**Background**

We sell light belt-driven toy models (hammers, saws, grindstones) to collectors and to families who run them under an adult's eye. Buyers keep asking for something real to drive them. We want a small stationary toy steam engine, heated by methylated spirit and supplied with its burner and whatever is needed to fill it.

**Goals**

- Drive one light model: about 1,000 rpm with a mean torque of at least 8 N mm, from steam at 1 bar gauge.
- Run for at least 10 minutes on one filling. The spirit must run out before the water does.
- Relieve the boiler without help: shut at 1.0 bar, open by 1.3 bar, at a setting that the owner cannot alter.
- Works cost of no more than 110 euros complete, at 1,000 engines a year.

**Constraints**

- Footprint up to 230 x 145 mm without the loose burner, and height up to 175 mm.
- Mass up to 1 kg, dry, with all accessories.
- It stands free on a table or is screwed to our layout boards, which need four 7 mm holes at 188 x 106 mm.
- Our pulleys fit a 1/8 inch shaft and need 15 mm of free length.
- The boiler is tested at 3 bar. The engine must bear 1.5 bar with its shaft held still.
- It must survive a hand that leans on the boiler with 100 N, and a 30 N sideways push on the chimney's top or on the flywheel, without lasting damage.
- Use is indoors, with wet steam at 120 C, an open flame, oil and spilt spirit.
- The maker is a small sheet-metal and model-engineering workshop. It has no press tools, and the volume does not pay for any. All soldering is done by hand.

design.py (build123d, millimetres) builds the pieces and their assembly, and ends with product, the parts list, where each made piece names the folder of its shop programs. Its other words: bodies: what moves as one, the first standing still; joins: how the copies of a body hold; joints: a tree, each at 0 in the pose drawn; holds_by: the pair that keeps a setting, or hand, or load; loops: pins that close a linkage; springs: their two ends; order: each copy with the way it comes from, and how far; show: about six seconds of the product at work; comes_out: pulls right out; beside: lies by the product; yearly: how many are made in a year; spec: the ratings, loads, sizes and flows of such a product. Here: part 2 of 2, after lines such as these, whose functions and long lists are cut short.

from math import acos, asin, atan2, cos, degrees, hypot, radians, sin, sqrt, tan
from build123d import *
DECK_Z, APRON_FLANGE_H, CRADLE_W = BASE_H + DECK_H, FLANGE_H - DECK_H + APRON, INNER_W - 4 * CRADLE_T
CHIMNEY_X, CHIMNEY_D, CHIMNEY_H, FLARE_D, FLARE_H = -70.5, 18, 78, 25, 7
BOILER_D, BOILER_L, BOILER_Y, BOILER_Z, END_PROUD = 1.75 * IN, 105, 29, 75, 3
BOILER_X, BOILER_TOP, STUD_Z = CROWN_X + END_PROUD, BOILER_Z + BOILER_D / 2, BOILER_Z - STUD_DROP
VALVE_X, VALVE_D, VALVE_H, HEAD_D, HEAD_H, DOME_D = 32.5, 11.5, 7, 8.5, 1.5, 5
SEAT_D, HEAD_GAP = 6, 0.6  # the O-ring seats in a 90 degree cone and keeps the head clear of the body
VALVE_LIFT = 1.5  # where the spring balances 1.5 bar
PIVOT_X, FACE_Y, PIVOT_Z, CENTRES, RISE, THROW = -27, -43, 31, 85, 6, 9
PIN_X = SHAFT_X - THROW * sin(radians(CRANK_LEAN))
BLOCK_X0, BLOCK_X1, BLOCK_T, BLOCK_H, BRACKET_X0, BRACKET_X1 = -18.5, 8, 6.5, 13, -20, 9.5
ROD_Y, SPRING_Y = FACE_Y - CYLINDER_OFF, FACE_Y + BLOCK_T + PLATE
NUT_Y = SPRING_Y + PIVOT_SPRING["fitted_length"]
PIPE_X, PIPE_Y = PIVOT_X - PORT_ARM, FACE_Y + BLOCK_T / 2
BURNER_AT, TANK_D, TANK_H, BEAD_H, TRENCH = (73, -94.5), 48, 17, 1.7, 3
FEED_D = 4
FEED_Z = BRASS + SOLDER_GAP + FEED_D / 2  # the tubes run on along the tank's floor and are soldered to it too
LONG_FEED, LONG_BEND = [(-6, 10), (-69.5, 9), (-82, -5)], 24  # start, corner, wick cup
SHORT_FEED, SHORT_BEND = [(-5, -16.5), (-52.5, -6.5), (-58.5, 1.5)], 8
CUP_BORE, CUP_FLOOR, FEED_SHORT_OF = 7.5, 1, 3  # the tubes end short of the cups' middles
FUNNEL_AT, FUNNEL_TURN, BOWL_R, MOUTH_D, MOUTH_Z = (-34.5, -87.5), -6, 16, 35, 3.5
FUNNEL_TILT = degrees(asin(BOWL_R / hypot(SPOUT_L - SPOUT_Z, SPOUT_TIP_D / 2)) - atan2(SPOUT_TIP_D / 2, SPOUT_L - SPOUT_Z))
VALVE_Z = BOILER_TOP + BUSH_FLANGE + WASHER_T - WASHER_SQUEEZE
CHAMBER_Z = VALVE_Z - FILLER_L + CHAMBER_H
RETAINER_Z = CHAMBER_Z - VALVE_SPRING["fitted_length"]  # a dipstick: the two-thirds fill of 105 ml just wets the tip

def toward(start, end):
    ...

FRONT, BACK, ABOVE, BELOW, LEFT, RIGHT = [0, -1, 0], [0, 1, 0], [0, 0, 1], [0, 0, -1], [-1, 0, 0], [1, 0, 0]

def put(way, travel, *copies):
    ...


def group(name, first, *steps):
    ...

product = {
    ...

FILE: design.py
    "loops": [{"between": ["piston", "crank"], "at": [PIN_X, ROD_Y, PIVOT_Z], "axis": FRONT}],

    "springs": [
        {"copy": "Pivot spring-1", "from": ["frame", [PIVOT_X, SPRING_Y, PIVOT_Z]], "to": ["cylinder", [PIVOT_X, NUT_Y, PIVOT_Z]]},
        {"copy": "Valve spring-1", "from": ["stem", [VALVE_X, BOILER_Y, RETAINER_Z]], "to": ["valve", [VALVE_X, BOILER_Y, CHAMBER_Z]]},
    ],
    "order": [
        group("stud end", "Stud end-1", put(RIGHT, 20, "Boiler peg-1")),
        group("steam pipe", "Port block-1", put(ABOVE, 20, "Steam pipe-1")),
        group("boiler", "Boiler barrel-1", {"put": ["Boiler stud-1"], "path": [[0, 0, 10], [40, 0, 0]]},
              put(LEFT, 20, "@stud end"), put(RIGHT, 20, "Boiler end-1"), put(ABOVE, 20, "Filler bush-1"), put(ABOVE, 20, "@steam pipe")),
        group("chimney", "Chimney-1", put(BELOW, 20, "Chimney collar-1")),
        group("firebox", "Side wall-1", put(BACK, 70, "Deck-1", "Cradle plate-1"), put(BACK, 20, "Side wall-2"), put(ABOVE, 20, "@chimney"),
              put(RIGHT, 120, "@boiler"), put(BELOW, 60, "Boiler nut-1"), put(BELOW, 60, "Boiler nut-2")),
        group("crank", "Crankshaft-1", put(FRONT, 20, "Crank collar-1")),
        group("piston", "Piston rod-1", put(LEFT, 20, "Piston-1")),
        group("cylinder", "Cylinder-1", put(LEFT, 20, "Cylinder plug-1"), put(BACK, 20, "Face block-1"), put(BACK, 20, "Pivot pin-1"),
              put(RIGHT, 50, "@piston")),
        group("valve", "Valve body-1", put(ABOVE, 20, "O-ring-1"), put(ABOVE, 30, "Valve stem-1"), put(BELOW, 20, "Valve spring-1"),
              put(BELOW, 20, "Valve retainer-1"), put(BELOW, 30, "Filler washer-1")),
        group("long feed", "Long feed tube-1", put(toward(*LONG_FEED[1:]), 20, "Wick cup-1")),
        group("short feed", "Short feed tube-1", put(toward(*SHORT_FEED[1:]), 20, "Wick cup-2")),
        group("burner", "Tank-1", put(toward(*SHORT_FEED[:2]), 30, "@short feed"), put(toward(*LONG_FEED[:2]), 70, "@long feed"),
              put(ABOVE, 20, "Tank top-1"), put(ABOVE, 30, "Wick-1", "Wick-2", "Tank lid-1")),
        group("funnel", "Funnel bowl-1", put(Vector(RIGHT).rotate(Axis.Y, -FUNNEL_TILT).rotate(Axis.Z, FUNNEL_TURN), 50, "Funnel spout-1")),
        {"put": ["Base-1"]},
        put(ABOVE, 20, "Cylinder bracket-1"),
        put(ABOVE, 50, "Bearing bracket-1"),
        put(ABOVE, 50, "Rivet-1", "Rivet-2", "Rivet-3", "Rivet-4"),
        put(ABOVE, 60, "@firebox"),
        {"put": ["Block screw-1", "Block screw-2"], "path": [[0, 15, 0], [0, 0, 130]]},
        put(ABOVE, 120, "Flywheel-1"),
        put(FRONT, 70, "@crank"),
        {"put": ["Set screw-1"], "path": [[0, 0, -8], [60, 0, 0]]},
        put(FRONT, 50, "@cylinder"),
        *[{"put": [copy], "path": [[0, 15, 0], [0, 0, 100]]} for copy in ("Pivot spring-1", "Pivot nut-1", "Pivot nut-2")],
        put(ABOVE, 40, "@valve"),
        put(ABOVE, 60, "@burner"),
        put(ABOVE, 60, "@funnel"),
        put(ABOVE, 60, "Measuring cup-1"),
    ],
    "show": [
        {"move": {"lift": VALVE_LIFT}, "seconds": 0.4},
        {"move": {"lift": 0}, "seconds": 0.3},
        {"move": {"crank": 1800}, "seconds": 5.3, "steady": True},
    ],
    "beside": ["Tank-1", "Funnel bowl-1", "Funnel spout-1", "Measuring cup-1"],

    "spec": {
        "size": [210, None, 155],
        "grams": 910,
        "hot": {"Boiler barrel-1": 120, "Wick-1": 700, "Wick-2": 700},
        "work": [  # a finger starts it; then steam at 1 bar drives the piston, and the piston the crank
            {"drive": "crank", "by": "finger", "out": "stroke", "travel": 2 * THROW},
            {"drive": "stroke", "by": "fluid", "out": "crank", "travel": 180, "rated": 6.4},
        ],
        "loads": [  # the boiler's test pressure, the stalled engine, and a hand that leans, lifts or pushes
            {"in": "Boiler barrel-1", "bar": 3}, {"in": "Cylinder-1", "bar": 1.5}, {"joint": "crank", "newton_metres": 0.09},
            {"on": "Boiler barrel-1", "newtons": 100}, {"on": "Boiler end-1", "newtons": 50, "way": ABOVE},
            {"on": "Flywheel-1", "newtons": 30, "way": BACK}, {"on": "Cylinder-1", "newtons": 30},
            {"on": "Chimney-1", "newtons": 30, "way": RIGHT, "at": [CHIMNEY_X, BOILER_Y, DECK_Z + CHIMNEY_H]},
        ],
        "flows": [  # admission, exhaust, safety valve, and the spirit to each wick
            {"of": "steam", "bar": 1, "in": [0, BOILER_Y, BOILER_TOP - 5], "out": [PIPE_X, ROD_Y, PIVOT_Z],
             "open": {"crank": 0}, "shut": {"crank": 180}, "bore": 1.2},
            {"of": "steam", "bar": 0.1, "in": [PIPE_X, ROD_Y, PIVOT_Z], "out": [PIPE_X + 0.7, PIPE_Y, PIVOT_Z - BLOCK_H / 2],
             "open": {"crank": 190}, "shut": {"crank": 0}, "bore": 1.2},
            {"of": "steam", "bar": 1.15, "in": [0, BOILER_Y, BOILER_TOP - 5], "out": [VALVE_X + SEAT_D / 3, BOILER_Y, VALVE_Z + VALVE_H - 0.5],
             "open": {"lift": VALVE_LIFT}, "shut": {"lift": 0}},
            *[{"of": "methylated spirit", "bar": 0, "in": Vector(*BURNER_AT, FEED_Z) + start + toward(start, corner) * FEED_D / 2, "bore": 2.5,
               "out": Vector(*BURNER_AT, FEED_Z) + cup + toward(cup, corner) * 2 * FEED_SHORT_OF} for start, corner, cup in (LONG_FEED, SHORT_FEED)],
        ],
    },
}
